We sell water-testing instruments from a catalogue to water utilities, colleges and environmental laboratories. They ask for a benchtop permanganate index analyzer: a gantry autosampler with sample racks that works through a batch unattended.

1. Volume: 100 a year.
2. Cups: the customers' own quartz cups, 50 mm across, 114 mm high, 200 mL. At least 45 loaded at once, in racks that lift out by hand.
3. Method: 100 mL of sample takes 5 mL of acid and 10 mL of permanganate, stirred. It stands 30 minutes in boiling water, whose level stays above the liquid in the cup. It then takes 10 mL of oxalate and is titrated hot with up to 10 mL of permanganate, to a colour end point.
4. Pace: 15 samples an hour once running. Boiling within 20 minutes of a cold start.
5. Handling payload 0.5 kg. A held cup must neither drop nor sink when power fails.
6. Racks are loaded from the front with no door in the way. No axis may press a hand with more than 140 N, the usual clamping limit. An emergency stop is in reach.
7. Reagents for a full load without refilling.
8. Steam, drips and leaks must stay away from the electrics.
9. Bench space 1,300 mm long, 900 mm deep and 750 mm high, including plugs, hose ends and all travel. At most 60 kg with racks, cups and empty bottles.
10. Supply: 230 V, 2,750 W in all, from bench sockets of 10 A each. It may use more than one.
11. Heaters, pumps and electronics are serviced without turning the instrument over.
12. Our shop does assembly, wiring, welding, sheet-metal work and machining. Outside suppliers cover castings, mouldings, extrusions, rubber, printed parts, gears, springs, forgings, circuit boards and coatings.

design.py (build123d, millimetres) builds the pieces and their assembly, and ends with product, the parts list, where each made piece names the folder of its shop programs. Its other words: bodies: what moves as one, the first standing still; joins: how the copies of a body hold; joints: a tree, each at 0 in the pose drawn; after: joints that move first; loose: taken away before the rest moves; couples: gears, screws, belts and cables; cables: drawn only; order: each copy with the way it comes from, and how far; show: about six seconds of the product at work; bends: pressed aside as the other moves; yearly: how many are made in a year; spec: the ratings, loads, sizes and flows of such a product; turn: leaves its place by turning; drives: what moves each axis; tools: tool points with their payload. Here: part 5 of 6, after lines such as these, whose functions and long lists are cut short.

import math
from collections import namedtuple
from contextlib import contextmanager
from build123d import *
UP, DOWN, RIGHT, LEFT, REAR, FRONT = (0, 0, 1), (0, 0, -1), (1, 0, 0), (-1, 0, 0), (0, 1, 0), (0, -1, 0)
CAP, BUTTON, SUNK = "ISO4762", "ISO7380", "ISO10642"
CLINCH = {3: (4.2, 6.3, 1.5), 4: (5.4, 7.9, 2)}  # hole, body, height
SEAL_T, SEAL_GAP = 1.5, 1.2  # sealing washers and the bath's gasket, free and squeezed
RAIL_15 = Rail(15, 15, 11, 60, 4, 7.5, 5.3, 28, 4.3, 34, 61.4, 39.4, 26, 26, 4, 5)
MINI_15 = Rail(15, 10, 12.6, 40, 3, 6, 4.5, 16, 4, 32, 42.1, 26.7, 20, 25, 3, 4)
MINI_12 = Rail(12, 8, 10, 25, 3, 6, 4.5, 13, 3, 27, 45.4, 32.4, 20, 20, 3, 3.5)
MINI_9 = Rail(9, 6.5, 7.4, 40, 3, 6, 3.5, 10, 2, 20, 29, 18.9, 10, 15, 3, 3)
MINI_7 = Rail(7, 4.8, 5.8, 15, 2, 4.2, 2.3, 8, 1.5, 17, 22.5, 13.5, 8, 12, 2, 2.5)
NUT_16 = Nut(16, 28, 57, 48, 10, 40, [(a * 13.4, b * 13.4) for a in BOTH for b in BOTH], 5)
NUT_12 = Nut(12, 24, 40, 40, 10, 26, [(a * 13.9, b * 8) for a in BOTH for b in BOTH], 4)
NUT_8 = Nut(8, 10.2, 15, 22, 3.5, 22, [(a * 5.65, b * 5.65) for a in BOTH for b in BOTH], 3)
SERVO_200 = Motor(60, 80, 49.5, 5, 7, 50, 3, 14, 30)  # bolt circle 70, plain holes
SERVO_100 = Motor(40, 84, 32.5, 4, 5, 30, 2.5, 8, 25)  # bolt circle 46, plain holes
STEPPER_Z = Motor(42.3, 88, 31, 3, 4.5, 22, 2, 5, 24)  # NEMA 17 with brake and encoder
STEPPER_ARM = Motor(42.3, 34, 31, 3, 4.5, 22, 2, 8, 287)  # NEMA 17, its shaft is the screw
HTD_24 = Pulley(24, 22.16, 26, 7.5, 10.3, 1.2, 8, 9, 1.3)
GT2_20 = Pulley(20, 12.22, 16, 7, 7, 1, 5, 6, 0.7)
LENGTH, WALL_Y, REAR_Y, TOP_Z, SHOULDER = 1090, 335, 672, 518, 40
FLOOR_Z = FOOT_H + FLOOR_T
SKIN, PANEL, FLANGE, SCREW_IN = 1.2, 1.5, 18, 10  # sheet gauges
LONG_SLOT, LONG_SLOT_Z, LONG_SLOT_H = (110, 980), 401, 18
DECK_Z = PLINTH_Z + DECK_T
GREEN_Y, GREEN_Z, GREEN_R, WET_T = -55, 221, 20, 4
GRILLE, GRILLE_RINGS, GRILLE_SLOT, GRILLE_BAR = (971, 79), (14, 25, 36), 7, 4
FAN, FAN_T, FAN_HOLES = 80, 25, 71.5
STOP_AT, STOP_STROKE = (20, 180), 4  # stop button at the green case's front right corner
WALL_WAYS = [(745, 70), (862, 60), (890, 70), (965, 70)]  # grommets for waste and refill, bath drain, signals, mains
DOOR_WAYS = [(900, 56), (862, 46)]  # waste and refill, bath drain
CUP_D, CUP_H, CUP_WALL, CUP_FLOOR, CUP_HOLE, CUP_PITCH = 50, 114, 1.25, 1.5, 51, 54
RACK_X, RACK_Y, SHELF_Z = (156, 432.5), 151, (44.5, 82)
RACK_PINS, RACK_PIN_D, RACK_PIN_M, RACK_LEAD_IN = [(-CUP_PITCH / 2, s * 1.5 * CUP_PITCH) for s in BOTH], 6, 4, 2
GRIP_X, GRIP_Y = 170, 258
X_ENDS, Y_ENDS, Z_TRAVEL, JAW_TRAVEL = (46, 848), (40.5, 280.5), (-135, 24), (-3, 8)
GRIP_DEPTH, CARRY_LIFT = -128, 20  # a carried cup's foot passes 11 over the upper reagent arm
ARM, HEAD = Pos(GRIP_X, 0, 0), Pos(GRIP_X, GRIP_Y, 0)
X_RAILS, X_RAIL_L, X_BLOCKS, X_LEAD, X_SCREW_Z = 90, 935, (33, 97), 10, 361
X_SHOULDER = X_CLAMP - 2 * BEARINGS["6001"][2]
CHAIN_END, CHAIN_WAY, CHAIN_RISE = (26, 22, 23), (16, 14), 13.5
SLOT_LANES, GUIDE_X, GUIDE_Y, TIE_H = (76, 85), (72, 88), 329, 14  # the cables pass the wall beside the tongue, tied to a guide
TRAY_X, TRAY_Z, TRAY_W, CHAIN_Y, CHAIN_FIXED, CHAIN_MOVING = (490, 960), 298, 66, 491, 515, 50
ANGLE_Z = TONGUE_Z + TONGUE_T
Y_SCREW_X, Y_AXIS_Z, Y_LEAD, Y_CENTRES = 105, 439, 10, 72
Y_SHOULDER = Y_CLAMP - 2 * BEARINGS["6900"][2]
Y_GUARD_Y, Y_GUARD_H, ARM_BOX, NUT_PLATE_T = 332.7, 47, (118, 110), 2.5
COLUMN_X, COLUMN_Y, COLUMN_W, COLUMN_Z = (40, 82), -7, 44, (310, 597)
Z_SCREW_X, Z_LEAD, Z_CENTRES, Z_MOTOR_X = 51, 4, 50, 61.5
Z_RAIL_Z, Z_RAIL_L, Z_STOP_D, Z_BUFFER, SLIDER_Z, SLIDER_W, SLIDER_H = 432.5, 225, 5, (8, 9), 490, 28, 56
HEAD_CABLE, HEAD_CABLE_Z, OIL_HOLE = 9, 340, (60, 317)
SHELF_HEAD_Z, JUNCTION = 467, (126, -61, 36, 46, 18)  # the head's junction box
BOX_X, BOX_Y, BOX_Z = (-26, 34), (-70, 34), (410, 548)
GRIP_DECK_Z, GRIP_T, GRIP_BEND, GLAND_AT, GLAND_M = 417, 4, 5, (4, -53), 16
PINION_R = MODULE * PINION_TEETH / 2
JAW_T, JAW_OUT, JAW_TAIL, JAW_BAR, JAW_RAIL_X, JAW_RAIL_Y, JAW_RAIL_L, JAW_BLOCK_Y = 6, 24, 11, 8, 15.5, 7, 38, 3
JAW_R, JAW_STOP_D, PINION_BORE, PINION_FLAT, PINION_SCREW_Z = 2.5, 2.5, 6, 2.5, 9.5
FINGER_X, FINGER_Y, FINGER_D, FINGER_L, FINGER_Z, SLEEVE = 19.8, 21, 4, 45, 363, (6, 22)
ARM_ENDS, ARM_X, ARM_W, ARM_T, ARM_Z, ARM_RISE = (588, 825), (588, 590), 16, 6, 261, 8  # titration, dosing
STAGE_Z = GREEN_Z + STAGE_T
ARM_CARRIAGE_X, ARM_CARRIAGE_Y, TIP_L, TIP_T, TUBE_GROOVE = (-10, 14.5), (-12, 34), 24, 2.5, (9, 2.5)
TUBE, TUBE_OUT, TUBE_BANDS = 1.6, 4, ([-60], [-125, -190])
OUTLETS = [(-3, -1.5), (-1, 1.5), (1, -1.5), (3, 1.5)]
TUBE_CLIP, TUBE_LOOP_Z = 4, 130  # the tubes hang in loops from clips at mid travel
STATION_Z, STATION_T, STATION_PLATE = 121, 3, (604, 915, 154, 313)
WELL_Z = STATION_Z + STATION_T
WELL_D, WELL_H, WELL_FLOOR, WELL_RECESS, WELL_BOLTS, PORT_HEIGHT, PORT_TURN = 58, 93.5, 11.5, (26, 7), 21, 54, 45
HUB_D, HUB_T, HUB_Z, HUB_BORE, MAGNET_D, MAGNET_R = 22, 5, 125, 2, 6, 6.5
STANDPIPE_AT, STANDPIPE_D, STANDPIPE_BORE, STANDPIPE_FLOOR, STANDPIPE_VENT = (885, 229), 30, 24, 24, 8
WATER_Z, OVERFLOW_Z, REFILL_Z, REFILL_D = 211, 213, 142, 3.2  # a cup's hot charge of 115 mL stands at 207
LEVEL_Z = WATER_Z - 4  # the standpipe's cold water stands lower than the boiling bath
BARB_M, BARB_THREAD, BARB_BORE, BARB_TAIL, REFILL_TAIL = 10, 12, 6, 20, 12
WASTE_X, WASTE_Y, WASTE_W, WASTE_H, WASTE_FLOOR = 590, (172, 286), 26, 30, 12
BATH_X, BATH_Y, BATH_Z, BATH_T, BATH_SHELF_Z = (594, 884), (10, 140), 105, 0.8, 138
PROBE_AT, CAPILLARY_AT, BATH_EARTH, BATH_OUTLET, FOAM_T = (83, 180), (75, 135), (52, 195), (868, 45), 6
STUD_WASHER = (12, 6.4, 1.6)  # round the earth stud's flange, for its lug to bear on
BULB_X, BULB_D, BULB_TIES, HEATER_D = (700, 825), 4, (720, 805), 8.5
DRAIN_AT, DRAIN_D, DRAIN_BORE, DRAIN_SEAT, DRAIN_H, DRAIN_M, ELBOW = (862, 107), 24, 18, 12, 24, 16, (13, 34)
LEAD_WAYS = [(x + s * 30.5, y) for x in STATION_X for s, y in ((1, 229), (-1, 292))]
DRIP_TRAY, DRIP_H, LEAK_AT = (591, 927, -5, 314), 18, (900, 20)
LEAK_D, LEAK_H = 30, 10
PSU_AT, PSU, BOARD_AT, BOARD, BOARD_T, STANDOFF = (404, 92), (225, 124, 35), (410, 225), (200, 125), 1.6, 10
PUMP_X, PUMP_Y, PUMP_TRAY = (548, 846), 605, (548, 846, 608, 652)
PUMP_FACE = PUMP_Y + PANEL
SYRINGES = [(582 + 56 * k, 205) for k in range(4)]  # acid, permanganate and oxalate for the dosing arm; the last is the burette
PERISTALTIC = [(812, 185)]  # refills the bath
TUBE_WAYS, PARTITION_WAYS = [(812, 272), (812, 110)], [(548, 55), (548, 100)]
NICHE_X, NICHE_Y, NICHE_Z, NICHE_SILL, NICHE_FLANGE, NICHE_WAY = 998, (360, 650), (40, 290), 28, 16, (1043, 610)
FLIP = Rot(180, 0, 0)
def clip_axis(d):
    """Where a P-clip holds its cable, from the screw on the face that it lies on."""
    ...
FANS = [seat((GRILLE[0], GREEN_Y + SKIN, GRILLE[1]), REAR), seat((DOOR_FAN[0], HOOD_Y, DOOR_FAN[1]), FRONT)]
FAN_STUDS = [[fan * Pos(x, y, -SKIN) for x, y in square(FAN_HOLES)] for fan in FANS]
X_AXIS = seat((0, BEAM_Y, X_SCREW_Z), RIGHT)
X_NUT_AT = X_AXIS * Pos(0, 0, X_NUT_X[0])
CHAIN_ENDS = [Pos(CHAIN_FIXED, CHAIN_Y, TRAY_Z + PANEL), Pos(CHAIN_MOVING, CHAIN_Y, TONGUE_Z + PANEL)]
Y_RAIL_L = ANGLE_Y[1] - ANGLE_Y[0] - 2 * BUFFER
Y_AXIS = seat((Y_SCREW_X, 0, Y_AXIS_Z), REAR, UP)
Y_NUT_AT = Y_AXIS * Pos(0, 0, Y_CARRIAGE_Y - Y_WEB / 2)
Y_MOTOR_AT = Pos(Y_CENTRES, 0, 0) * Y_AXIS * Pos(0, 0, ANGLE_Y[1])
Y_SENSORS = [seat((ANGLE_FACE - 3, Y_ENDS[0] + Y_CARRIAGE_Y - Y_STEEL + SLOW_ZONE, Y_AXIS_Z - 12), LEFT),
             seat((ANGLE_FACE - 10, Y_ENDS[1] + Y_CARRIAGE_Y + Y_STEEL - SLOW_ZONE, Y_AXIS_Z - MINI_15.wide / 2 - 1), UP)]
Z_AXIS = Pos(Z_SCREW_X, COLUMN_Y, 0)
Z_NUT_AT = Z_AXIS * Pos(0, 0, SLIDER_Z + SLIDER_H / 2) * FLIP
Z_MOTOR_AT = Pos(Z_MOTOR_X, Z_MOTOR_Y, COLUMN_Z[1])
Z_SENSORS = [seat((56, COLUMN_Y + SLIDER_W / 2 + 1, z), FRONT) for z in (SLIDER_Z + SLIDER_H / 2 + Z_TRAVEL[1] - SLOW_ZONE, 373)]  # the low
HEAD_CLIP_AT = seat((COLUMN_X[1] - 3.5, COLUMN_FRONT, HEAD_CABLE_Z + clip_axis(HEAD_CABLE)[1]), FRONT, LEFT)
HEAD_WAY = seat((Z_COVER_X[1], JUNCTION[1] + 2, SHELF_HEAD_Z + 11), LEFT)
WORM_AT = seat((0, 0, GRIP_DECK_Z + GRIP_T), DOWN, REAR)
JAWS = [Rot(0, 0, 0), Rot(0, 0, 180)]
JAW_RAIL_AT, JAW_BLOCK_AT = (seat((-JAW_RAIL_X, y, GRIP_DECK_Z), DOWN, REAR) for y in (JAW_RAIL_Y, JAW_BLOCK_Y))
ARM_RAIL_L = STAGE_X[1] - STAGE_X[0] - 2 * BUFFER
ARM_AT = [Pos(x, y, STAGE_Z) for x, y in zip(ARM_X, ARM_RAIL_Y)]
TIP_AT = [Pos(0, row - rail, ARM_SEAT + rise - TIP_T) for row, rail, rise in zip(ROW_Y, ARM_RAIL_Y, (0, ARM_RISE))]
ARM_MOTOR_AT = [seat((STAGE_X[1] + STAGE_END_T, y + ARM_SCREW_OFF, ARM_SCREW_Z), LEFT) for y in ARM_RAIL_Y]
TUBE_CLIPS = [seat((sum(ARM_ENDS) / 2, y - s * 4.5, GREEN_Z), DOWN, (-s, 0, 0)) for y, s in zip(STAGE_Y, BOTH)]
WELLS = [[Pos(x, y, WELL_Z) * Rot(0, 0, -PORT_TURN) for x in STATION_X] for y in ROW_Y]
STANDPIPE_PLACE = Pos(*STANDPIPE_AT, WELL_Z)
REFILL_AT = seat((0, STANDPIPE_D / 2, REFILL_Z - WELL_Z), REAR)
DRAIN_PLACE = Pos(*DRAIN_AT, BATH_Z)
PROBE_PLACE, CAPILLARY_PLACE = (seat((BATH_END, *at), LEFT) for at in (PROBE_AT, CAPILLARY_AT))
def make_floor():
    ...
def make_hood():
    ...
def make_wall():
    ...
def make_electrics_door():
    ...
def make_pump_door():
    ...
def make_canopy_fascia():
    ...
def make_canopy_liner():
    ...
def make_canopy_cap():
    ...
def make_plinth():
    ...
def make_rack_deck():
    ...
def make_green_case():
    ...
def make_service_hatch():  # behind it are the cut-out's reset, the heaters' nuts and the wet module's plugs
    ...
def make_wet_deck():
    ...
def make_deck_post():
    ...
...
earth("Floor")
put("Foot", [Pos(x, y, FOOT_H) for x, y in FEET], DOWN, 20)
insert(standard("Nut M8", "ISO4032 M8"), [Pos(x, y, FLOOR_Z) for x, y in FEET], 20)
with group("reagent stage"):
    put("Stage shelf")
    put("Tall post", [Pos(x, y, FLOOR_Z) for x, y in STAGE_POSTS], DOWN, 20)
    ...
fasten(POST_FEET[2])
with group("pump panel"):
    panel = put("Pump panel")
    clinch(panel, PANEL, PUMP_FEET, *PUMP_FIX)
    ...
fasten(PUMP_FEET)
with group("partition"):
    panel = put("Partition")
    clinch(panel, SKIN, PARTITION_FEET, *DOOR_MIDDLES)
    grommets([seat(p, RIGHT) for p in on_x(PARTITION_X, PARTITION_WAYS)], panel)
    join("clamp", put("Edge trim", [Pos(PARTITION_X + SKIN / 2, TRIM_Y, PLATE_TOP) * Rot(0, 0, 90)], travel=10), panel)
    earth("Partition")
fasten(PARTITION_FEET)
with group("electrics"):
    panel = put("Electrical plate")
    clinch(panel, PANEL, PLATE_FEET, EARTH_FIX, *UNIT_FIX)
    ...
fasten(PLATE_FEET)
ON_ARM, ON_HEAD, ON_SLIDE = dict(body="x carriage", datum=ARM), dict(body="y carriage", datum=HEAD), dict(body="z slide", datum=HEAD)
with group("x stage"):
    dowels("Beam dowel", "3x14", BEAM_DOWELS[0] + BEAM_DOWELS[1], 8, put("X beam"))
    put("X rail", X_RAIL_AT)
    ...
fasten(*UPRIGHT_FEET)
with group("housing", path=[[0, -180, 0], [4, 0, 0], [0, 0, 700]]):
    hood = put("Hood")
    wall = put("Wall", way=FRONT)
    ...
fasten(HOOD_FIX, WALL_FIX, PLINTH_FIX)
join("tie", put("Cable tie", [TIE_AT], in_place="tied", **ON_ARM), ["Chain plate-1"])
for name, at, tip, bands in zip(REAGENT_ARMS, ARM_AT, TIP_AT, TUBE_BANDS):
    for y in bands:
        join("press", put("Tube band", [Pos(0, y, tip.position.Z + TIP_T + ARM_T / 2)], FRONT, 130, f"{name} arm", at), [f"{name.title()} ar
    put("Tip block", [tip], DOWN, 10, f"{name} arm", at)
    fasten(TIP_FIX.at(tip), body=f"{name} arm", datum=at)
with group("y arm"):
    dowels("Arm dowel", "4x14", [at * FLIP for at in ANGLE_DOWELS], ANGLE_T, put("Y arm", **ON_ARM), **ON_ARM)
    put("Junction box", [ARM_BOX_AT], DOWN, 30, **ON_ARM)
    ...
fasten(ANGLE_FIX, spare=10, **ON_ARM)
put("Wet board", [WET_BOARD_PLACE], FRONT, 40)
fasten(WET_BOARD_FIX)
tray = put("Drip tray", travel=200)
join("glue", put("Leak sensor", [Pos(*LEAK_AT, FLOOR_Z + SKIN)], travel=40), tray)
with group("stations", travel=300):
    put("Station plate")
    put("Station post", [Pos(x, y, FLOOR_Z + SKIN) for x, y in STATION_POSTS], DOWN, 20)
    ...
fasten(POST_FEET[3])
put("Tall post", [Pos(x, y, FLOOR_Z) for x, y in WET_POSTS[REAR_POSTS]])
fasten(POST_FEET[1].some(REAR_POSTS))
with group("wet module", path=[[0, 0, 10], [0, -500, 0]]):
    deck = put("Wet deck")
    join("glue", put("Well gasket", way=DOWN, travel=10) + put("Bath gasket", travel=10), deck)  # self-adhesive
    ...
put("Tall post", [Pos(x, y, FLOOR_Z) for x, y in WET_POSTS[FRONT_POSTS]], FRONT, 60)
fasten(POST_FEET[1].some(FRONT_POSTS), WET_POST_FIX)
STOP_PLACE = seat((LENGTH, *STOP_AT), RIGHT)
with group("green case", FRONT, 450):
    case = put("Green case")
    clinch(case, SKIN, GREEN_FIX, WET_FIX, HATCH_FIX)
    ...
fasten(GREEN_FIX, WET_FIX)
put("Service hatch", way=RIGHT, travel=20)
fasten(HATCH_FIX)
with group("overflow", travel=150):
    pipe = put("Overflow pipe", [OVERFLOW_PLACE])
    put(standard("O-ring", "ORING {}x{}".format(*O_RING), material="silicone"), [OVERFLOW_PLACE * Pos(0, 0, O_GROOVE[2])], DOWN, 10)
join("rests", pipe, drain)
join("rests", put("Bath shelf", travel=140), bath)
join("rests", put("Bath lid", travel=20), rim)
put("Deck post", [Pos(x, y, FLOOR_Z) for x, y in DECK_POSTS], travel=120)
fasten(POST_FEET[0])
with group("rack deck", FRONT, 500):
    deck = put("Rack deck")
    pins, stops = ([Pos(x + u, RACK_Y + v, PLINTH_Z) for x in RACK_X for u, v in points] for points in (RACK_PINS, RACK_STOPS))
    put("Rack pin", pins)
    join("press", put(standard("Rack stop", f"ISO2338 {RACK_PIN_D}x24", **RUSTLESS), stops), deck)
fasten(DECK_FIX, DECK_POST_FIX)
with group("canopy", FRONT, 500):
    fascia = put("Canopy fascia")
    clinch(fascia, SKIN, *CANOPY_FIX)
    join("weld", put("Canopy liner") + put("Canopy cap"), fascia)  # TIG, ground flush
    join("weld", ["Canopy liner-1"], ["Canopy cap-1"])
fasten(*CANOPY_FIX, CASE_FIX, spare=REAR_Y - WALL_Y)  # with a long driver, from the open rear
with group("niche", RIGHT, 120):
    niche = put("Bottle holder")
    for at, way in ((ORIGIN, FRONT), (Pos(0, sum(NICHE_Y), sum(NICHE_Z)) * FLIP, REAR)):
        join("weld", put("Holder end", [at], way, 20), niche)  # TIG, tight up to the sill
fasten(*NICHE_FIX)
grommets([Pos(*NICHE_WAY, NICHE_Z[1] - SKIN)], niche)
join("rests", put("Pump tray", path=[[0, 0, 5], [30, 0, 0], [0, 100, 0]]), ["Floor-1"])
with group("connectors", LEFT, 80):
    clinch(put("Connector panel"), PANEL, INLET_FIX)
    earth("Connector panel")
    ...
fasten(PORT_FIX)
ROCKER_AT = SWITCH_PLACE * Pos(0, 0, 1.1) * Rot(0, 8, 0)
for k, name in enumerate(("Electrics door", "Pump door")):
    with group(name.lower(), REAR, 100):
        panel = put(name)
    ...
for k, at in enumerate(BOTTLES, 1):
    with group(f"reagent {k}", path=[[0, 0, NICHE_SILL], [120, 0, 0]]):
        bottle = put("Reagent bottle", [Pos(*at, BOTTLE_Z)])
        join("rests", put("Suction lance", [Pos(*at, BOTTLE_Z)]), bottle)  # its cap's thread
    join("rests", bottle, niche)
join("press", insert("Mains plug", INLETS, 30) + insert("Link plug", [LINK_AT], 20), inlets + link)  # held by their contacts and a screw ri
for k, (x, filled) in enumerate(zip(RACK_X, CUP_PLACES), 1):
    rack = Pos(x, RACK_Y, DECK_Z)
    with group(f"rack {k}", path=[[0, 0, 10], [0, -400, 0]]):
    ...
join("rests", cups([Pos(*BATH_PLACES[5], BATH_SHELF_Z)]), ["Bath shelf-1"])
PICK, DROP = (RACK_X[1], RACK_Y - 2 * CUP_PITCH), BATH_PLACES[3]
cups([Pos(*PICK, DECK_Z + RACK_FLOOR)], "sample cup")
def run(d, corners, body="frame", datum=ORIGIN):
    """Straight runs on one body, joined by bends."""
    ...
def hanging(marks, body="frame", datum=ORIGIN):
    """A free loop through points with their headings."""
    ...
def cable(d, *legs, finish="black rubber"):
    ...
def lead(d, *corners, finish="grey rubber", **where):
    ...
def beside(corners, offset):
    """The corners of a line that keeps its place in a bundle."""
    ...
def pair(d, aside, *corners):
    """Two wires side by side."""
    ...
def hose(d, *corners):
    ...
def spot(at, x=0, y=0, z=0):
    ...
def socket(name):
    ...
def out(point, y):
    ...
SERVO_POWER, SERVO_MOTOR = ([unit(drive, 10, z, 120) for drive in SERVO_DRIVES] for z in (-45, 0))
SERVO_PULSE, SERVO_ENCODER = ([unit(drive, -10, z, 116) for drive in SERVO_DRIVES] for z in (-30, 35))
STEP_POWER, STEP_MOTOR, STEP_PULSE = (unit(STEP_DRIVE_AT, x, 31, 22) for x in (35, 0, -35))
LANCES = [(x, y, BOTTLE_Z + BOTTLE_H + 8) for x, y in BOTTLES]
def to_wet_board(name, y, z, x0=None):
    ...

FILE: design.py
for k, well in enumerate(WELLS[0]):
    (x, y), far = LEAD_WAYS[2 * k:2 * k + 2]
    across, r, name = Plane(well).y_dir, WELL_D / 2, k + 1
    pair(1.2, across, spot(well, r + 5, 0, PORT_HEIGHT), spot(well, 45.5, 0, PORT_HEIGHT), (x + 1.7, y - 1.7, 140), (x + 1.7, y - 1.7, 102 - 3 * k),
         *to_wet_board(f"lamp {name}", 273, 102 - 3 * k, x + 30))
    heater = to_wet_board(f"heater {name}", 294, 90 - 3.6 * k, x + 30)
    for d, height, reach, u in ((1.2, 36, 43.6, 0), (1.6, 22, 41, 1.6)):  # the thermistor's pair and the heater's
        bundle = [(x - u + 0.3, y + u - 0.3, 130), (x - u + 0.3, y + u - 0.3, heater[0][2]), *[(a + 4 * u - 3, b + 2.2 * u, c) for a, b, c in heater[:-1]]]
        pair(d, across, spot(well, r + 1.2, 0, height), spot(well, reach, 0, height), *bundle, (bundle[-1][0], *heater[-1][1:]))
    lead(2, spot(well, -r - 11, 0, PORT_HEIGHT), spot(well, -50, 0, PORT_HEIGHT), (*far, 140), (*far, 103 - 3 * k), *to_wet_board(f"colour {name}", 280, 103 - 3 * k, far[0] + 20))
for k, well in enumerate(WELLS[0] + WELLS[1]):
    tags, z = spot(well, 0, -9, -STATION_T - 15), 99 - 2.8 * k
    pair(1.2, Plane(well).x_dir, tags, (*tags[:2], z), *to_wet_board(f"stirrer {k + 1}", 264, z, tags[0] + 20))
lead(2.5, (STANDPIPE_AT[0] + 25, STANDPIPE_AT[1], LEVEL_Z), (925, STANDPIPE_AT[1], LEVEL_Z), (925, STANDPIPE_AT[1], 76), *to_wet_board("level", 273, 76, 1025))
lead(3, spot(PROBE_PLACE, z=-SEAL_GAP - 14), (985, *PROBE_AT), (985, 200, PROBE_AT[1]), (985, 200, 80), *to_wet_board("probe", 273, 80))
pair(1.6, RIGHT, spot(FANS[0], z=FAN_T), (GRILLE[0], -10, GRILLE[1]), (1000, 10, 70), *to_wet_board("fan", 273, 70))

lead(2.5, (*LEAK_AT, FLOOR_Z + SKIN + LEAK_H), (*LEAK_AT, 46), (1054, 150, 44), *to_wet_board("leak", 273, 60))

# through the cable chain to the Y arm, and on to the head
CHAIN_Z = [end.position.Z + CHAIN_RISE for end in CHAIN_ENDS]
CHAIN_R, CHAIN_TURN, MOTOR_X = (CHAIN_Z[1] - CHAIN_Z[0]) / 2, 600, Y_SCREW_X + Y_CENTRES


def chain_loop(y, inward):
    low, high = CHAIN_Z[0] + inward, CHAIN_Z[1] - inward
    return (hanging([((CHAIN_FIXED + CHAIN_END[0] / 2, y, low), RIGHT), ((CHAIN_TURN, y, low), RIGHT),
                     ((CHAIN_TURN + CHAIN_R - inward, y, CHAIN_Z[0] + CHAIN_R), UP), ((CHAIN_TURN, y, high), LEFT)])
            + hanging([((CHAIN_MOVING + CHAIN_END[0] / 2, y, high), LEFT)], **ON_ARM))


def through_chain(d, start, rear, lane, level, *corners):
    """From a drive through the chain and the wall's slot. Two lanes lie side by side, each with a cable on two levels."""
    y, x, inward, z = CHAIN_Y + 3.1 - 6.2 * lane, SLOT_LANES[lane], -2.9 * level, LONG_SLOT_Z + 1 + 3 * level
    low, high, bend = CHAIN_Z[0] + inward, CHAIN_Z[1] - inward, 8 + 7 * lane
    cable(d, run(d, [start, out(start, rear), (start[0] + 20, rear, low), (440, y, low), (CHAIN_FIXED, y, low)]), chain_loop(y, inward),
          run(d, [(CHAIN_MOVING, y, high), (bend, y, high), (bend, 440 + 4 * lane, z), (x, 390 + 8 * lane, z), *[(x, corners[0][1], z)] * (not lane), *corners], **ON_ARM))


cable(15, chain_loop(CHAIN_Y, 0), finish="black plastic")  # a bought chain of links, whose bend rolls along the tray
for d, start, rear, level in ((6, SERVO_MOTOR[1], 645, -1), (5, SERVO_ENCODER[1], 638, 1)):
    y, top, end = 310 + 3 * level, 495 + 3 * level, 242 - 12 * level
    through_chain(d, start, rear, 0, level, (SLOT_LANES[0], y, top), (MOTOR_X, y, top), (MOTOR_X, end, top), (MOTOR_X, end, Y_AXIS_Z + SERVO_100.side / 2 - 0.3))
for start, rear, level in ((STEP_MOTOR, 647, -1), (socket("head"), 545, 1)):
    x, low = 126 - 3 * level, 386 + 2 * level
    through_chain(5, start, rear, 1, level, (SLOT_LANES[1], 325, LONG_SLOT_Z + 1 + 3 * level), (SLOT_LANES[1] + 1, 302, low), (x, 270, low), (x, 205, low),
                  (x, 180, ANGLE_Z - 9), (x, ARM_BOX[1] + JUNCTION[3] / 2, ANGLE_Z - 9))
(BOX_AT_X, BOX_AT_Y), BOX_SIDE, WAY_Y, WAY_Z = JUNCTION[:2], JUNCTION[0] - JUNCTION[2] / 2, HEAD_WAY.position.Y, HEAD_WAY.position.Z
Y_TAILS, Z_TAILS = ([spot(sensor, z=-20) for sensor in row] for row in (Y_SENSORS, Z_SENSORS))
UNDER_ARM = ANGLE_Z - 3
lead(2.5, Y_TAILS[0], (169, *Y_TAILS[0][1:]), (169, 15, 418), (156, 40, 416), (156, 52, UNDER_ARM), (ARM_BOX[0], 64, UNDER_ARM), (ARM_BOX[0], ARM_BOX[1] - JUNCTION[3] / 2, UNDER_ARM), **ON_ARM)
lead(2.5, Y_TAILS[1], (*Y_TAILS[1][:2], 393), (136, 200, 393), (134, 160, UNDER_ARM - 1), (134, ARM_BOX[1] + JUNCTION[3] / 2, UNDER_ARM - 1), **ON_ARM)
HEAD_CLIP_Y, ARM_BOX_SIDE = spot(HEAD_CLIP_AT, *clip_axis(HEAD_CABLE))[1], (ARM_BOX[0] + JUNCTION[2] / 2, ARM_BOX[1], ANGLE_Z - 9)
cable(HEAD_CABLE, hanging([(ARM_BOX_SIDE, RIGHT), ((185, ARM_BOX[1] + 8, 395), (1, 0.5, -0.1))], **ON_ARM),  # a free bow, as long as the head's farthest place asks
      run(HEAD_CABLE, [(175, -66, 396), (124, -42, 392), (101, HEAD_CLIP_Y, HEAD_CABLE_Z), (45, HEAD_CLIP_Y, HEAD_CABLE_Z), (45, WAY_Y, 396), (45, WAY_Y, WAY_Z - 2), (BOX_SIDE, WAY_Y, WAY_Z - 2)], **ON_HEAD))
lead(4, (BOX_SIDE, WAY_Y, WAY_Z + 5), (Z_MOTOR_X + 5, WAY_Y, WAY_Z + 5), (Z_MOTOR_X + 5, WAY_Y, COLUMN_Z[1] - STEPPER_Z.length), **ON_HEAD)
for tail, s in zip(Z_TAILS, (1, -1)):
    x, z, box = tail[0], WAY_Z + 1.5 * s, BOX_AT_X + 2 * s
    lead(2, tail, out(tail, 37), (x, 37, tail[2] - 18 * s), (x, 22, tail[2] - 36 * s), (x, 22, z), (box, 22, z), (box, BOX_AT_Y + JUNCTION[3] / 2, z), **ON_HEAD)
GLAND_TOP = (*GLAND_AT, BOX_Z[1] + 9)
ARCH = run(12, [(*GLAND_AT, 612), (*GLAND_AT, 654), (60, -95, 654), (82, -94, 540), (BOX_AT_X - 5, BOX_AT_Y - 14, SHELF_HEAD_Z + PANEL + JUNCTION[4])], **ON_HEAD)
cable(12, hanging([(GLAND_TOP, UP)], **ON_SLIDE), ARCH)  # the conduit, and the gripper's cable in it
cable(4, run(4, [(0, -58, GRIP_DECK_Z + GRIP_T + 24.7), (0, -58, 475), (*GLAND_AT, 500), GLAND_TOP], **ON_SLIDE), ARCH)

# reagents: bottle, syringe pump, clip, a hanging loop, tip
TUBE_X, TUBE_Z = TUBE_WAYS[0]
for k, ((x, z), (u, v)) in enumerate(zip(SYRINGES, ((0.9, 2.2), (-0.9, 1.2), (0.6, 0.2), (0, -3)))):
    bottle, rear, top = LANCES[3 - k], PUMP_FACE + 38 + 3 * k, 312 - 3 * k
    way = (NICHE_WAY[0] - 2.5, NICHE_WAY[1] + 2.2 * (1 - k) + 1)
    inside = [(*way, 280 - 2.5 * k), (way[0], bottle[1], 280 - 2.5 * k)] * bool(k)
    hose(TUBE, (x, PUMP_FACE + 27, z + 38), (x, rear, z + 38), (x, rear, top), (1000, rear, top), (*way, top), *inside, (way[0], bottle[1], bottle[2]))
    arm = int(k < 3)
    (a, b), tip, (_, y, level) = OUTLETS[k if arm else 1], TIP_AT[arm].position, spot(TUBE_CLIPS[arm], *clip_axis(TUBE_CLIP))
    lane, groove_z, loop_y, loop_z = a * 1.07, tip.Z + TIP_T + ARM_T - 1.4, (-24, 53)[arm] + b, TUBE_LOOP_Z + 25
    middle, shift = ((0.2, 1.2), (u - 0.2, 0, v - 1.2)) if arm else ((u, v), (0, 0, 0))
    fed = beside([(TUBE_X + middle[0], PUMP_Y, TUBE_Z + middle[1]), (TUBE_X + middle[0], 580, TUBE_Z + middle[1]), (838 + 4 * (not arm), 540, TUBE_Z),
                   (838 + 4 * (not arm), 490, TUBE_Z), (838 + 4 * (not arm), 490, level - 3), (838 + 4 * (not arm), y, level - 3), (740, y, level), (690, y, level), (690, y, loop_z)], shift)
    valve = (x, PUMP_FACE + 9 + 4 * k)
    fixed = [(*valve, z + 54), (*valve, TUBE_Z + v), (TUBE_X + u, valve[1], TUBE_Z + v), *fed[1:]]
    moving = [(lane, loop_y, loop_z - STAGE_Z), (lane, loop_y, groove_z), (lane, tip.Y + b + 20, groove_z), (a, tip.Y + b, groove_z), (a, tip.Y + b, tip.Z - TUBE_OUT)]
    cable(TUBE, run(TUBE, fixed), run(TUBE, moving, f"{REAGENT_ARMS[arm]} arm", ARM_AT[arm]), finish="white plastic")

# water: the refill pump tops up the standpipe, which is open to the bath's floor. The bath's overflow and the waste trough have a drain each,
# which falls all the way out. The silicone hoses are pushed over their barbs and tied; they are drawn from the barbs' tips
(PUMP_AT_X, PUMP_AT_Z), DRAIN_END, BARB_END, REFILL_WAY = PERISTALTIC[0], REAR_Y + 60, SEAL_GAP + BARB_TAIL, TUBE_WAYS[1]
(WASTE_IN, DRAIN_IN), (WASTE_OUT, DRAIN_OUT), HEAD_Y = WALL_WAYS[:2], DOOR_WAYS, PUMP_FACE + 12
hose(REFILL_D, (WASTE_OUT[0], DRAIN_END, WASTE_OUT[1] + 5.2), (WASTE_OUT[0], 650, WASTE_OUT[1] + 5.2), (WASTE_OUT[0], 650, 230), (PUMP_AT_X + 8, HEAD_Y, 230), (PUMP_AT_X + 8, HEAD_Y, PUMP_AT_Z + 22))
hose(REFILL_D, (PUMP_AT_X - 8, HEAD_Y, PUMP_AT_Z + 22), (PUMP_AT_X - 8, HEAD_Y, 230), (781, HEAD_Y, 230), (781, 632, REFILL_WAY[1]), (REFILL_WAY[0], 632, REFILL_WAY[1]),
     (REFILL_WAY[0], 500, REFILL_WAY[1]), (WASTE_IN[0], 420, WASTE_IN[1] + 5.2), (WASTE_IN[0], 322, WASTE_IN[1] + 5.2), (WASTE_IN[0] + 30, 322, 100), (STANDPIPE_AT[0], 322, 100),
     (STANDPIPE_AT[0], 322, REFILL_Z), spot(STANDPIPE_PLACE * REFILL_AT, z=REFILL_TAIL))
hose(10, (*STANDPIPE_AT, WELL_Z - BARB_END), (*STANDPIPE_AT, 50), (*BATH_OUTLET, 50), (*BATH_OUTLET, BATH_Z - BARB_END))
ELBOW_END = spot(DRAIN_PLACE, 0, ELBOW[1], -DRAIN_H - ELBOW[0])
hose(14, ELBOW_END, (DRAIN_IN[0], WALL_Y - 15, DRAIN_IN[1] + 0.2), (DRAIN_IN[0], WALL_Y + 15, DRAIN_IN[1] - 0.2), (DRAIN_OUT[0], REAR_Y - 15, DRAIN_OUT[1] + 0.2), (DRAIN_OUT[0], DRAIN_END, DRAIN_OUT[1] - 1))
WASTE_AT = (WASTE_X, sum(WASTE_Y) / 2)
hose(10, (*WASTE_AT, GREEN_Z - WASTE_H - BARB_END), (*WASTE_AT, 72), (WASTE_IN[0], 250, WASTE_IN[1] - 1), (WASTE_IN[0], 470, WASTE_IN[1] - 3), (WASTE_OUT[0], 580, 62),
     (WASTE_OUT[0], 640, WASTE_OUT[1] - 1.5), (WASTE_OUT[0], DRAIN_END, WASTE_OUT[1] - 2.5))


# ================================================================ how it moves
def slide(name, on, moves, at, axis, ends, drawn=0):
    return {"name": name, "type": "slide", "on": on, "moves": moves, "at": list(at.position), "axis": axis, "range": [end - drawn for end in ends]}


def spindle(name, on, at):
    return {"name": name, "type": "hinge", "on": on, "moves": name, "at": list(at.position), "axis": [round(v) for v in pointing(at)]}


def feed(screw, joint, lead, between):
    """A right-hand screw turns backward about its axis to move its nut along it."""
    return {"follows": screw, "drive": joint, "ratio": -360 / lead, "between": between, "unit": True}


def screw_drive(joint, by, torque, peak, lead, efficiency, speed, **more):
    force = math.tau * efficiency / lead * 1000
    return {"joint": joint, "by": by, "rated": round(torque * force), "peak": round(peak * force), "speed": speed, **more}


def move(x, y):
    return {"x": x - GRIP_X, "y": y - GRIP_Y}


STIRRERS = list(enumerate(WELLS[0] + WELLS[1], 1))
JAW_FORCE = round(0.28 / (2 * PINION_R) * 1000)
OPEN, SQUEEZE, CUP_LIFT = 6, 0.2, CARRY_LIFT - GRIP_DEPTH
SHUT = round(math.sqrt(((CUP_D + SLEEVE[0]) / 2) ** 2 - FINGER_X**2) - FINGER_Y - SQUEEZE, 1)  # the four sleeves press on the cup
CARRY = Vector(DROP) - Vector(PICK)
CARRY_TURN, CARRY_STEPS = 24, 8
CARRY_ABOUT = Vector(PICK) + CARRY / 2 + Vector(CARRY.Y, -CARRY.X) / (2 * math.tan(math.radians(CARRY_TURN / 2)))


def carry(turn):
    at = CARRY_ABOUT + (Vector(PICK) - CARRY_ABOUT).rotate(Axis.Z, turn)
    return {"move": {**move(round(at.X, 1), round(at.Y, 1)), "sample cup.turn": turn}, "seconds": 0.18, "steady": True}


def copies(name, piece):
    return [at * piece for at in PLACES[name]]


if __name__ == "__main__":
    assembly = Compound(children=[
        *copies("Floor", make_floor()),  # Floor
        *copies("Stage shelf", make_stage_shelf()),  # Stage shelf
        *copies("Tall post", make_tall_post()),  # Tall post
        *copies("Arm carriage", make_arm_carriage()),  # Arm carriage
        *copies("Stage motor plate", make_stage_motor_plate()),  # Stage motor plate
        *copies("Stage tail plate", make_stage_tail_plate()),  # Stage tail plate
        *copies("Titration arm", make_titration_arm()),  # Titration arm
        *copies("Dosing arm", make_dosing_arm()),  # Dosing arm
        *copies("Pump panel", make_pump_panel()),  # Pump panel
        *copies("Bottle holder", make_bottle_holder()),  # Bottle holder
        *copies("Partition", make_partition()),  # Partition
        *copies("Electrical plate", make_electrical_plate()),  # Electrical plate
        *copies("Controller board", make_controller_board()),  # Controller board
        *copies("X beam", make_x_beam()),  # X beam
        *copies("X bearing block", make_x_bearing_block()),  # X bearing block
        *copies("X bearing cap", make_x_bearing_cap()),  # X bearing cap
        *copies("X nut bracket", make_x_nut_bracket()),  # X nut bracket
        *copies("Left upright", make_left_upright()),  # Left upright
        *copies("Right upright", make_right_upright()),  # Right upright
        *copies("X carriage", make_x_carriage()),  # X carriage
        *copies("Tongue", make_tongue()),  # Tongue
        *copies("Chain tray", make_chain_tray()),  # Chain tray
        *copies("Chain plate", make_chain_plate()),  # Chain plate
        *copies("Hood", make_hood()),  # Hood
        *copies("Wall", make_wall()),  # Wall
        *copies("Tip block", make_tip_block()),  # Tip block
        *copies("Y arm", make_y_arm()),  # Y arm
        *copies("Y carriage", make_y_carriage()),  # Y carriage
        *copies("Y bearing block", make_y_bearing_block()),  # Y bearing block
        *copies("Y bearing cap", make_y_bearing_cap()),  # Y bearing cap
        *copies("Y tip plate", make_y_tip_plate()),  # Y tip plate
        *copies("Y motor plate", make_y_motor_plate()),  # Y motor plate
        *copies("Y cover", make_y_cover()),  # Y cover
        *copies("Z column", make_z_column()),  # Z column
        *copies("Z slider", make_z_slider()),  # Z slider
        *copies("Z foot plate", make_z_foot_plate()),  # Z foot plate
        *copies("Z top plate", make_z_top_plate()),  # Z top plate
        *copies("Z cap", make_z_cap()),  # Z cap
        *copies("Z cover", make_z_cover()),  # Z cover
        *copies("Head shelf", make_head_shelf()),  # Head shelf
        *copies("Gripper frame", make_gripper_frame()),  # Gripper frame
        *copies("Pinion", make_pinion()),  # Pinion
        *copies("Jaw", make_jaw()),  # Jaw
        *copies("Gripper cover", make_gripper_cover()),  # Gripper cover
        *copies("Drip tray", make_drip_tray()),  # Drip tray
        *copies("Station plate", make_station_plate()),  # Station plate
        *copies("Station post", make_station_post()),  # Station post
        *copies("Stirrer hub", make_stirrer_hub()),  # Stirrer hub
        *copies("Titration well", make_titration_well()),  # Titration well
        *copies("Dosing well", make_dosing_well()),  # Dosing well
        *copies("Standpipe", make_standpipe()),  # Standpipe
        *copies("Wet deck", make_wet_deck()),  # Wet deck
        *copies("Bath", make_bath()),  # Bath
        *copies("Bath plain end", make_bath_plain_end()),  # Bath plain end
        *copies("Bath heater end", make_bath_heater_end()),  # Bath heater end
        *copies("Bath insulation", make_bath_insulation()),  # Bath insulation
        *copies("Waste trough", make_waste_trough()),  # Waste trough
        *copies("Green case", make_green_case()),  # Green case
        *copies("Bath shelf", make_bath_shelf()),  # Bath shelf
        *copies("Bath lid", make_bath_lid()),  # Bath lid
        *copies("Plinth", make_plinth()),  # Plinth
        *copies("Deck post", make_deck_post()),  # Deck post
        *copies("Rack deck", make_rack_deck()),  # Rack deck
        *copies("Canopy fascia", make_canopy_fascia()),  # Canopy fascia
        *copies("Canopy liner", make_canopy_liner()),  # Canopy liner
        *copies("Canopy cap", make_canopy_cap()),  # Canopy cap
        *copies("Connector panel", make_connector_panel()),  # Connector panel
        *copies("Electrics door", make_electrics_door()),  # Electrics door
        *copies("Pump door", make_pump_door()),  # Pump door
        *copies("Rack base", make_rack_base()),  # Rack base
        *copies("Rack wall", make_rack_wall()),  # Rack wall
        *copies("Rack shelf", make_rack_shelf()),  # Rack shelf
        *copies("Service hatch", make_service_hatch()),  # Service hatch
        *copies("Gantry brace", make_gantry_brace()),  # Gantry brace
        *copies("Sensor plate", make_sensor_plate()),  # Sensor plate
        *copies("Y nut plate", make_y_nut_plate()),  # Y nut plate
        *copies("Y belt guard", make_y_belt_guard()),  # Y belt guard
        *copies("Well gasket", make_well_gasket()),  # Well gasket
        *copies("Bath gasket", make_bath_gasket()),  # Bath gasket
        *copies("Bath rim", make_bath_rim()),  # Bath rim
        *copies("Drain socket", make_drain_socket()),  # Drain socket
        *copies("Overflow pipe", make_overflow_pipe()),  # Overflow pipe
        *copies("Terminal cover", make_terminal_cover()),  # Terminal cover
        *copies("Pump tray", make_pump_tray()),  # Pump tray
        *copies("Holder end", make_holder_end()),  # Holder end
        *copies("Wet board", make_wet_board()),  # Wet board
        *copies("Earth stud", make_pin(4, 10)),  # Earth stud
        *copies("Earth lug", make_earth_lug()),  # Earth lug
        *copies("Toothed washer", make_toothed_washer()),  # Toothed washer
        *copies("Nut M4", make_hexagon_nut(4, 7, 3.2)),  # Nut M4
        *copies("Foot", make_foot()),  # Foot
        *copies("Nut M8", make_hexagon_nut(8, 13, 6.8)),  # Nut M8
        *copies("Arm rail", make_rail(MINI_9, ARM_RAIL_L)),  # Arm rail
        *copies("Arm block", make_rail_block(MINI_9)),  # Arm block
        *copies("Arm motor", make_motor(STEPPER_ARM)),  # Arm motor
        *copies("Arm screw", make_stepped_shaft(*ARM_SCREW)),  # Arm screw
        *copies("Buffer", make_buffer()),  # Buffer
        *copies("Arm nut", make_flanged_nut(NUT_8)),  # Arm nut
        *copies("Inner ring 625", make_inner_ring("625")),  # Inner ring 625
        *copies("Outer ring 625", make_outer_ring("625")),  # Outer ring 625
        *copies("Proximity sensor", make_stepped_shaft((6, -20, 0))),  # Proximity sensor
        *copies("Sensor nut", make_hexagon_nut(6, 10, 3)),  # Sensor nut
        *copies("Arm spacer", make_sleeve(6, 3.2, ARM_RISE)),  # Arm spacer
        *copies("Grommet", make_grommet()),  # Grommet
        *copies("Syringe pump", make_syringe_pump()),  # Syringe pump
        *copies("Peristaltic pump", make_peristaltic_pump()),  # Peristaltic pump
        *copies("Board standoff", make_sleeve(CLINCH[3][0], 3, STANDOFF)),  # Board standoff
        *copies("Power supply", make_power_supply()),  # Power supply
        *copies("Servo drive", make_servo_drive()),  # Servo drive
        *copies("Step drive", make_step_drive()),  # Step drive
        *copies("Solid state relay", make_solid_state_relay()),  # Solid state relay
        *copies("Mains filter", make_mains_filter()),  # Mains filter
        *copies("Top-hat rail", make_top_hat_rail()),  # Top-hat rail
        *copies("Contactor", make_rail_module(36)),  # Contactor
        *copies("Breaker", make_rail_module(18)),  # Breaker
        *copies("X rail", make_rail(RAIL_15, X_RAIL_L)),  # X rail
        *copies("X block", make_rail_block(RAIL_15)),  # X block
        *copies("Inner ring 6001", make_inner_ring("6001")),  # Inner ring 6001
        *copies("Outer ring 6001", make_outer_ring("6001")),  # Outer ring 6001
        *copies("X screw", make_stepped_shaft(*X_SCREW)),  # X screw
        *copies("X nut", make_flanged_nut(NUT_16)),  # X nut
        *copies("X lock nut", make_lock_nut(12, 17, 20)),  # X lock nut
        *copies("Coupling", make_coupling()),  # Coupling
        *copies("Inner ring 6900", make_inner_ring("6900")),  # Inner ring 6900
        *copies("Outer ring 6900", make_outer_ring("6900")),  # Outer ring 6900
        *copies("X motor", make_motor(SERVO_200, flanged=True)),  # X motor
        *copies("X motor shaft", make_motor_shaft(SERVO_200)),  # X motor shaft
        *copies("Chain end", make_socket_box(CHAIN_END, CHAIN_WAY)),  # Chain end
        *copies("Beam dowel", make_pin(3, 14)),  # Beam dowel
        *copies("Tongue dowel", make_pin(4, 20)),  # Tongue dowel
        *copies("Arm dowel", make_pin(4, 14)),  # Arm dowel
        *copies("Earth bar", make_earth_bar()),  # Earth bar
        *copies("Edge trim", make_edge_trim()),  # Edge trim
        *copies("Cable duct", make_cable_duct()),  # Cable duct
        *copies("Cable clip", make_cable_clip(HEAD_CABLE)),  # Cable clip
        *copies("Tube clip", make_cable_clip(TUBE_CLIP)),  # Tube clip

        *copies("Slot brush", make_slot_brush()),  # Slot brush
        *copies("Cable tie", make_band((GUIDE_X[1] - GUIDE_X[0], TIE_H), 1.2, 3.6)),  # Cable tie
        *copies("Tube band", make_band((ARM_W - 0.2, ARM_T - 0.2), 0.6, 8)),  # Tube band
        *copies("Junction box", make_socket_box(JUNCTION[2:])),  # Junction box
        *copies("Y rail", make_rail(MINI_15, Y_RAIL_L)),  # Y rail
        *copies("Y block", make_rail_block(MINI_15)),  # Y block
        *copies("Y screw", make_stepped_shaft(*Y_SCREW)),  # Y screw
        *copies("Y nut", make_flanged_nut(NUT_12)),  # Y nut
        *copies("Y lock nut", make_lock_nut(10, 13.6, 17)),  # Y lock nut
        *copies("Inner ring 608", make_inner_ring("608")),  # Inner ring 608
        *copies("Outer ring 608", make_outer_ring("608")),  # Outer ring 608
        *copies("Y motor", make_motor(SERVO_100, flanged=True)),  # Y motor
        *copies("Y motor shaft", make_motor_shaft(SERVO_100)),  # Y motor shaft
        *copies("Y pulley", make_pulley(HTD_24)),  # Y pulley
        *copies("Y belt", make_belt(HTD_24, Y_CENTRES)),  # Y belt
        *copies("Z rail", make_rail(MINI_12, Z_RAIL_L)),  # Z rail
        *copies("Z block", make_rail_block(MINI_12)),  # Z block
        *copies("Stop pin", make_pin(Z_STOP_D, 16)),  # Stop pin
        *copies("Stop sleeve", make_sleeve(Z_BUFFER[0], Z_STOP_D - 0.4, Z_BUFFER[1])),  # Stop sleeve
        *copies("Z screw", make_stepped_shaft(*Z_SCREW)),  # Z screw
        *copies("Z nut", make_flanged_nut(NUT_8)),  # Z nut
        *copies("Z motor", make_motor(STEPPER_Z)),  # Z motor
        *copies("Z motor shaft", make_motor_shaft(STEPPER_Z)),  # Z motor shaft
        *copies("Z pulley", make_pulley(GT2_20)),  # Z pulley
        *copies("Z belt", make_belt(GT2_20, Z_CENTRES)),  # Z belt
        *copies("Gripper motor", make_worm_gear_motor()),  # Gripper motor
        *copies("Gripper motor shaft", make_worm_output_shaft()),  # Gripper motor shaft
        *copies("Jaw rail", make_rail(MINI_7, JAW_RAIL_L)),  # Jaw rail
        *copies("Jaw block", make_rail_block(MINI_7)),  # Jaw block
        *copies("Jaw stop", make_pin(JAW_STOP_D, 8)),  # Jaw stop
        *copies("Finger", make_pin(FINGER_D, FINGER_L)),  # Finger
        *copies("Finger sleeve", make_sleeve(SLEEVE[0], FINGER_D - 0.4, SLEEVE[1])),  # Finger sleeve
        *copies("Conduit gland", make_gland()),  # Conduit gland
        *copies("Stirrer motor", make_stirrer_motor()),  # Stirrer motor
        *copies("Stirrer shaft", make_stepped_shaft((2, -10, 3), (2.03, 3, 8))),  # Stirrer shaft
        *copies("Magnet", make_pin(MAGNET_D, 4)),  # Magnet
        *copies("Well heater", make_sleeve(WELL_D + 2.4, WELL_D + 0.06, 40)),  # Well heater
        *copies("Lamp", make_lamp()),  # Lamp
        *copies("Colour sensor", make_pin(7.95, 14)),  # Colour sensor
        *copies("Seal M8", make_sleeve(14, 8, SEAL_T)),  # Seal M8
        *copies("Seal M10", make_sleeve(16, BARB_M, SEAL_T)),  # Seal M10
        *copies("Hose barb", make_hose_barb(BARB_M, BARB_THREAD, BARB_BORE, BARB_TAIL)),  # Hose barb
        *copies("Thin nut M10", make_hexagon_nut(BARB_M, 16, 5)),  # Thin nut M10
        *copies("Tube barb", make_hose_barb(5, 6, 2, REFILL_TAIL)),  # Tube barb
        *copies("Hose elbow", make_hose_elbow()),  # Hose elbow
        *copies("O-ring", make_o_ring()),  # O-ring
        *copies("Leak sensor", make_pin(LEAK_D, LEAK_H)),  # Leak sensor
        *copies("Level sensor", make_level_sensor()),  # Level sensor
        *copies("Washer M6", make_sleeve(*STUD_WASHER)),  # Washer M6
        *copies("Weld stud", make_stepped_shaft((5.5, 0, 1), (4, 1, 10))),  # Weld stud
        *copies("Seal M14", make_sleeve(20, 14, SEAL_T)),  # Seal M14
        *copies("Bath heater", make_bath_heater()),  # Bath heater
        *copies("Thin nut M14", make_hexagon_nut(14, 19, 4)),  # Thin nut M14
        *copies("Thin nut M8", make_hexagon_nut(8, 13, 4)),  # Thin nut M8
        *copies("Bath probe", make_stepped_shaft((14, -14, 0), (8, 0, 9), (4, 9, 22))),  # Bath probe
        *copies("Thermal cut-out", make_thermal_cutout()),  # Thermal cut-out
        *copies("Cut-out bulb", make_pin(BULB_D, BULB_X[1] - BULB_X[0])),  # Cut-out bulb
        *copies("Capillary gland", make_capillary_gland()),  # Capillary gland
        *copies("Steel tie", make_steel_tie()),  # Steel tie
        *copies("Fan stud", make_pin(4, 35)),  # Fan stud
        *copies("Fan", make_fan()),  # Fan
        *copies("Lock nut M4", make_hexagon_nut(4, 7, 3.2, 1.8)),  # Lock nut M4
        *copies("Rack pin", make_rack_pin()),  # Rack pin
        *copies("Rack stop", make_pin(RACK_PIN_D, 24)),  # Rack stop
        *copies("Mains inlet", make_mains_inlet()),  # Mains inlet
        *copies("Link socket", make_link_socket()),  # Link socket
        *copies("Thin nut M16", make_hexagon_nut(16, 19, 3)),  # Thin nut M16
        *copies("Mains switch", make_mains_switch()),  # Mains switch
        *copies("Rocker", make_rocker()),  # Rocker
        *copies("Stop button", make_stop_button()),  # Stop button
        *copies("Stop head", make_stop_head()),  # Stop head
        *copies("Thin nut M22", make_hexagon_nut(22, 27, 5)),  # Thin nut M22
        *copies("Door stud", make_pin(4, 35)),  # Door stud
        *copies("Reagent bottle", make_bottle()),  # Reagent bottle
        *copies("Suction lance", make_suction_lance()),  # Suction lance
        *copies("Mains plug", make_mains_plug()),  # Mains plug
        *copies("Link plug", make_link_plug()),  # Link plug
        *copies("Cup", make_cup()),  # Cup
        *copies("Stir bar", make_stir_bar()),  # Stir bar
        *copies("Clinch nut M4", make_clinch_nut(4)),  # Clinch nut M4
        *copies("Clinch nut M3", make_clinch_nut(3)),  # Clinch nut M3
        *copies("Bath screw", make_screw(BUTTON, 3, 6)),  # Bath screw
        *copies("Button screw M3x10", make_screw(BUTTON, 3, 10)),  # Button screw M3x10
        *copies("Button screw M3x4", make_screw(BUTTON, 3, 4)),  # Button screw M3x4
        *copies("Button screw M3x5", make_screw(BUTTON, 3, 5)),  # Button screw M3x5
        *copies("Button screw M3x6", make_screw(BUTTON, 3, 6)),  # Button screw M3x6
        *copies("Button screw M3x8", make_screw(BUTTON, 3, 8)),  # Button screw M3x8
        *copies("Button screw M4x12", make_screw(BUTTON, 4, 12)),  # Button screw M4x12
        *copies("Button screw M4x16", make_screw(BUTTON, 4, 16)),  # Button screw M4x16
        *copies("Button screw M4x5", make_screw(BUTTON, 4, 5)),  # Button screw M4x5
        *copies("Button screw M4x6", make_screw(BUTTON, 4, 6)),  # Button screw M4x6
        *copies("Button screw M4x8", make_screw(BUTTON, 4, 8)),  # Button screw M4x8
        *copies("Cap screw M2x6", make_screw(CAP, 2, 6)),  # Cap screw M2x6
        *copies("Cap screw M2x8", make_screw(CAP, 2, 8)),  # Cap screw M2x8
        *copies("Cap screw M3x10", make_screw(CAP, 3, 10)),  # Cap screw M3x10
        *copies("Cap screw M3x12", make_screw(CAP, 3, 12)),  # Cap screw M3x12
        *copies("Cap screw M3x20", make_screw(CAP, 3, 20)),  # Cap screw M3x20
        *copies("Cap screw M3x6", make_screw(CAP, 3, 6)),  # Cap screw M3x6
        *copies("Cap screw M3x8", make_screw(CAP, 3, 8)),  # Cap screw M3x8
        *copies("Cap screw M4x10", make_screw(CAP, 4, 10)),  # Cap screw M4x10
        *copies("Cap screw M4x12", make_screw(CAP, 4, 12)),  # Cap screw M4x12
        *copies("Cap screw M4x14", make_screw(CAP, 4, 14)),  # Cap screw M4x14
        *copies("Cap screw M4x16", make_screw(CAP, 4, 16)),  # Cap screw M4x16
        *copies("Cap screw M4x20", make_screw(CAP, 4, 20)),  # Cap screw M4x20
        *copies("Cap screw M4x45", make_screw(CAP, 4, 45)),  # Cap screw M4x45
        *copies("Cap screw M5x12", make_screw(CAP, 5, 12)),  # Cap screw M5x12
        *copies("Cap screw M5x14", make_screw(CAP, 5, 14)),  # Cap screw M5x14
        *copies("Cap screw M5x16", make_screw(CAP, 5, 16)),  # Cap screw M5x16
        *copies("Cap screw M5x20", make_screw(CAP, 5, 20)),  # Cap screw M5x20
        *copies("Set screw M3x3", make_set_screw(3)),  # Set screw M3x3
        *copies("Set screw M3x4", make_set_screw(4)),  # Set screw M3x4
        *copies("Set screw M3x5", make_set_screw(5)),  # Set screw M3x5
        *copies("Sunk screw M2x5", make_screw(SUNK, 2, 5)),  # Sunk screw M2x5
        *copies("Sunk screw M2x6", make_screw(SUNK, 2, 6)),  # Sunk screw M2x6
        *copies("Sunk screw M3x12", make_screw(SUNK, 3, 12)),  # Sunk screw M3x12
        *copies("Sunk screw M3x14", make_screw(SUNK, 3, 14)),  # Sunk screw M3x14
        *copies("Sunk screw M3x16", make_screw(SUNK, 3, 16)),  # Sunk screw M3x16
        *copies("Sunk screw M3x8", make_screw(SUNK, 3, 8)),  # Sunk screw M3x8
        *copies("Sunk screw M4x10", make_screw(SUNK, 4, 10)),  # Sunk screw M4x10
        *copies("Sunk screw M4x12", make_screw(SUNK, 4, 12)),  # Sunk screw M4x12
        *copies("Sunk screw M4x14", make_screw(SUNK, 4, 14)),  # Sunk screw M4x14
    ])

product = {
    "name": "Permanganate index analyzer with gantry autosampler",
    "yearly": 100,
    "pieces": PIECES,
    "bodies": BODIES,
    "joins": JOINS,
    "joints": [
        slide("x", "frame", "x carriage", ARM * X_NUT_AT, RIGHT, X_ENDS, GRIP_X),
        slide("y", "x carriage", "y carriage", HEAD * Y_NUT_AT, REAR, Y_ENDS, GRIP_Y),
        {**slide("z", "y carriage", "z slide", HEAD * Z_NUT_AT, UP, Z_TRAVEL), "after": move(RACK_X[0], RACK_Y + 2 * CUP_PITCH)},  # it comes down over a cup's place
        slide("grip", "z slide", "rear jaw", HEAD * JAW_BLOCK_AT, REAR, JAW_TRAVEL),
        slide("front jaw", "z slide", "front jaw", HEAD * JAWS[1] * JAW_BLOCK_AT, FRONT, JAW_TRAVEL),
        spindle("x screw", "frame", X_AXIS * Pos(0, 0, X_SHOULDER)),
        spindle("y screw", "x carriage", ARM * Y_AXIS * Pos(0, 0, Y_SHOULDER)),
        spindle("y motor", "x carriage", ARM * Y_MOTOR_AT),
        spindle("z screw", "y carriage", HEAD * Z_AXIS * Pos(0, 0, COLUMN_Z[1])),
        spindle("z motor", "y carriage", HEAD * Z_MOTOR_AT),
        spindle("pinion", "z slide", HEAD * WORM_AT),
        *[slide(f"{name} arm", "frame", f"{name} arm", at, RIGHT, ARM_ENDS, x) for name, at, x in zip(REAGENT_ARMS, ARM_AT, ARM_X)],
        *[spindle(f"{name} screw", "frame", at * FLIP) for name, at in zip(REAGENT_ARMS, ARM_MOTOR_AT)],
        *[spindle(f"stirrer {k}", "frame", well) for k, well in STIRRERS],
        slide("stop", "frame", "stop head", STOP_PLACE, RIGHT, (-STOP_STROKE, 0)),
        {"name": "mains switch", "type": "hinge", "on": "frame", "moves": "rocker", "at": list(ROCKER_AT.position), "axis": UP, "range": [-16, 0]},
        {"name": "sample cup", "type": "turn-slide", "on": "frame", "moves": "sample cup", "at": [round(CARRY_ABOUT.X, 2), round(CARRY_ABOUT.Y, 2), DECK_Z], "axis": UP,
         "range": {"slide": [0, CUP_LIFT], "turn": [-CARRY_TURN, 0]}, "after": {"sample cup.slide": CUP_LIFT}, "loose": True},
    ],
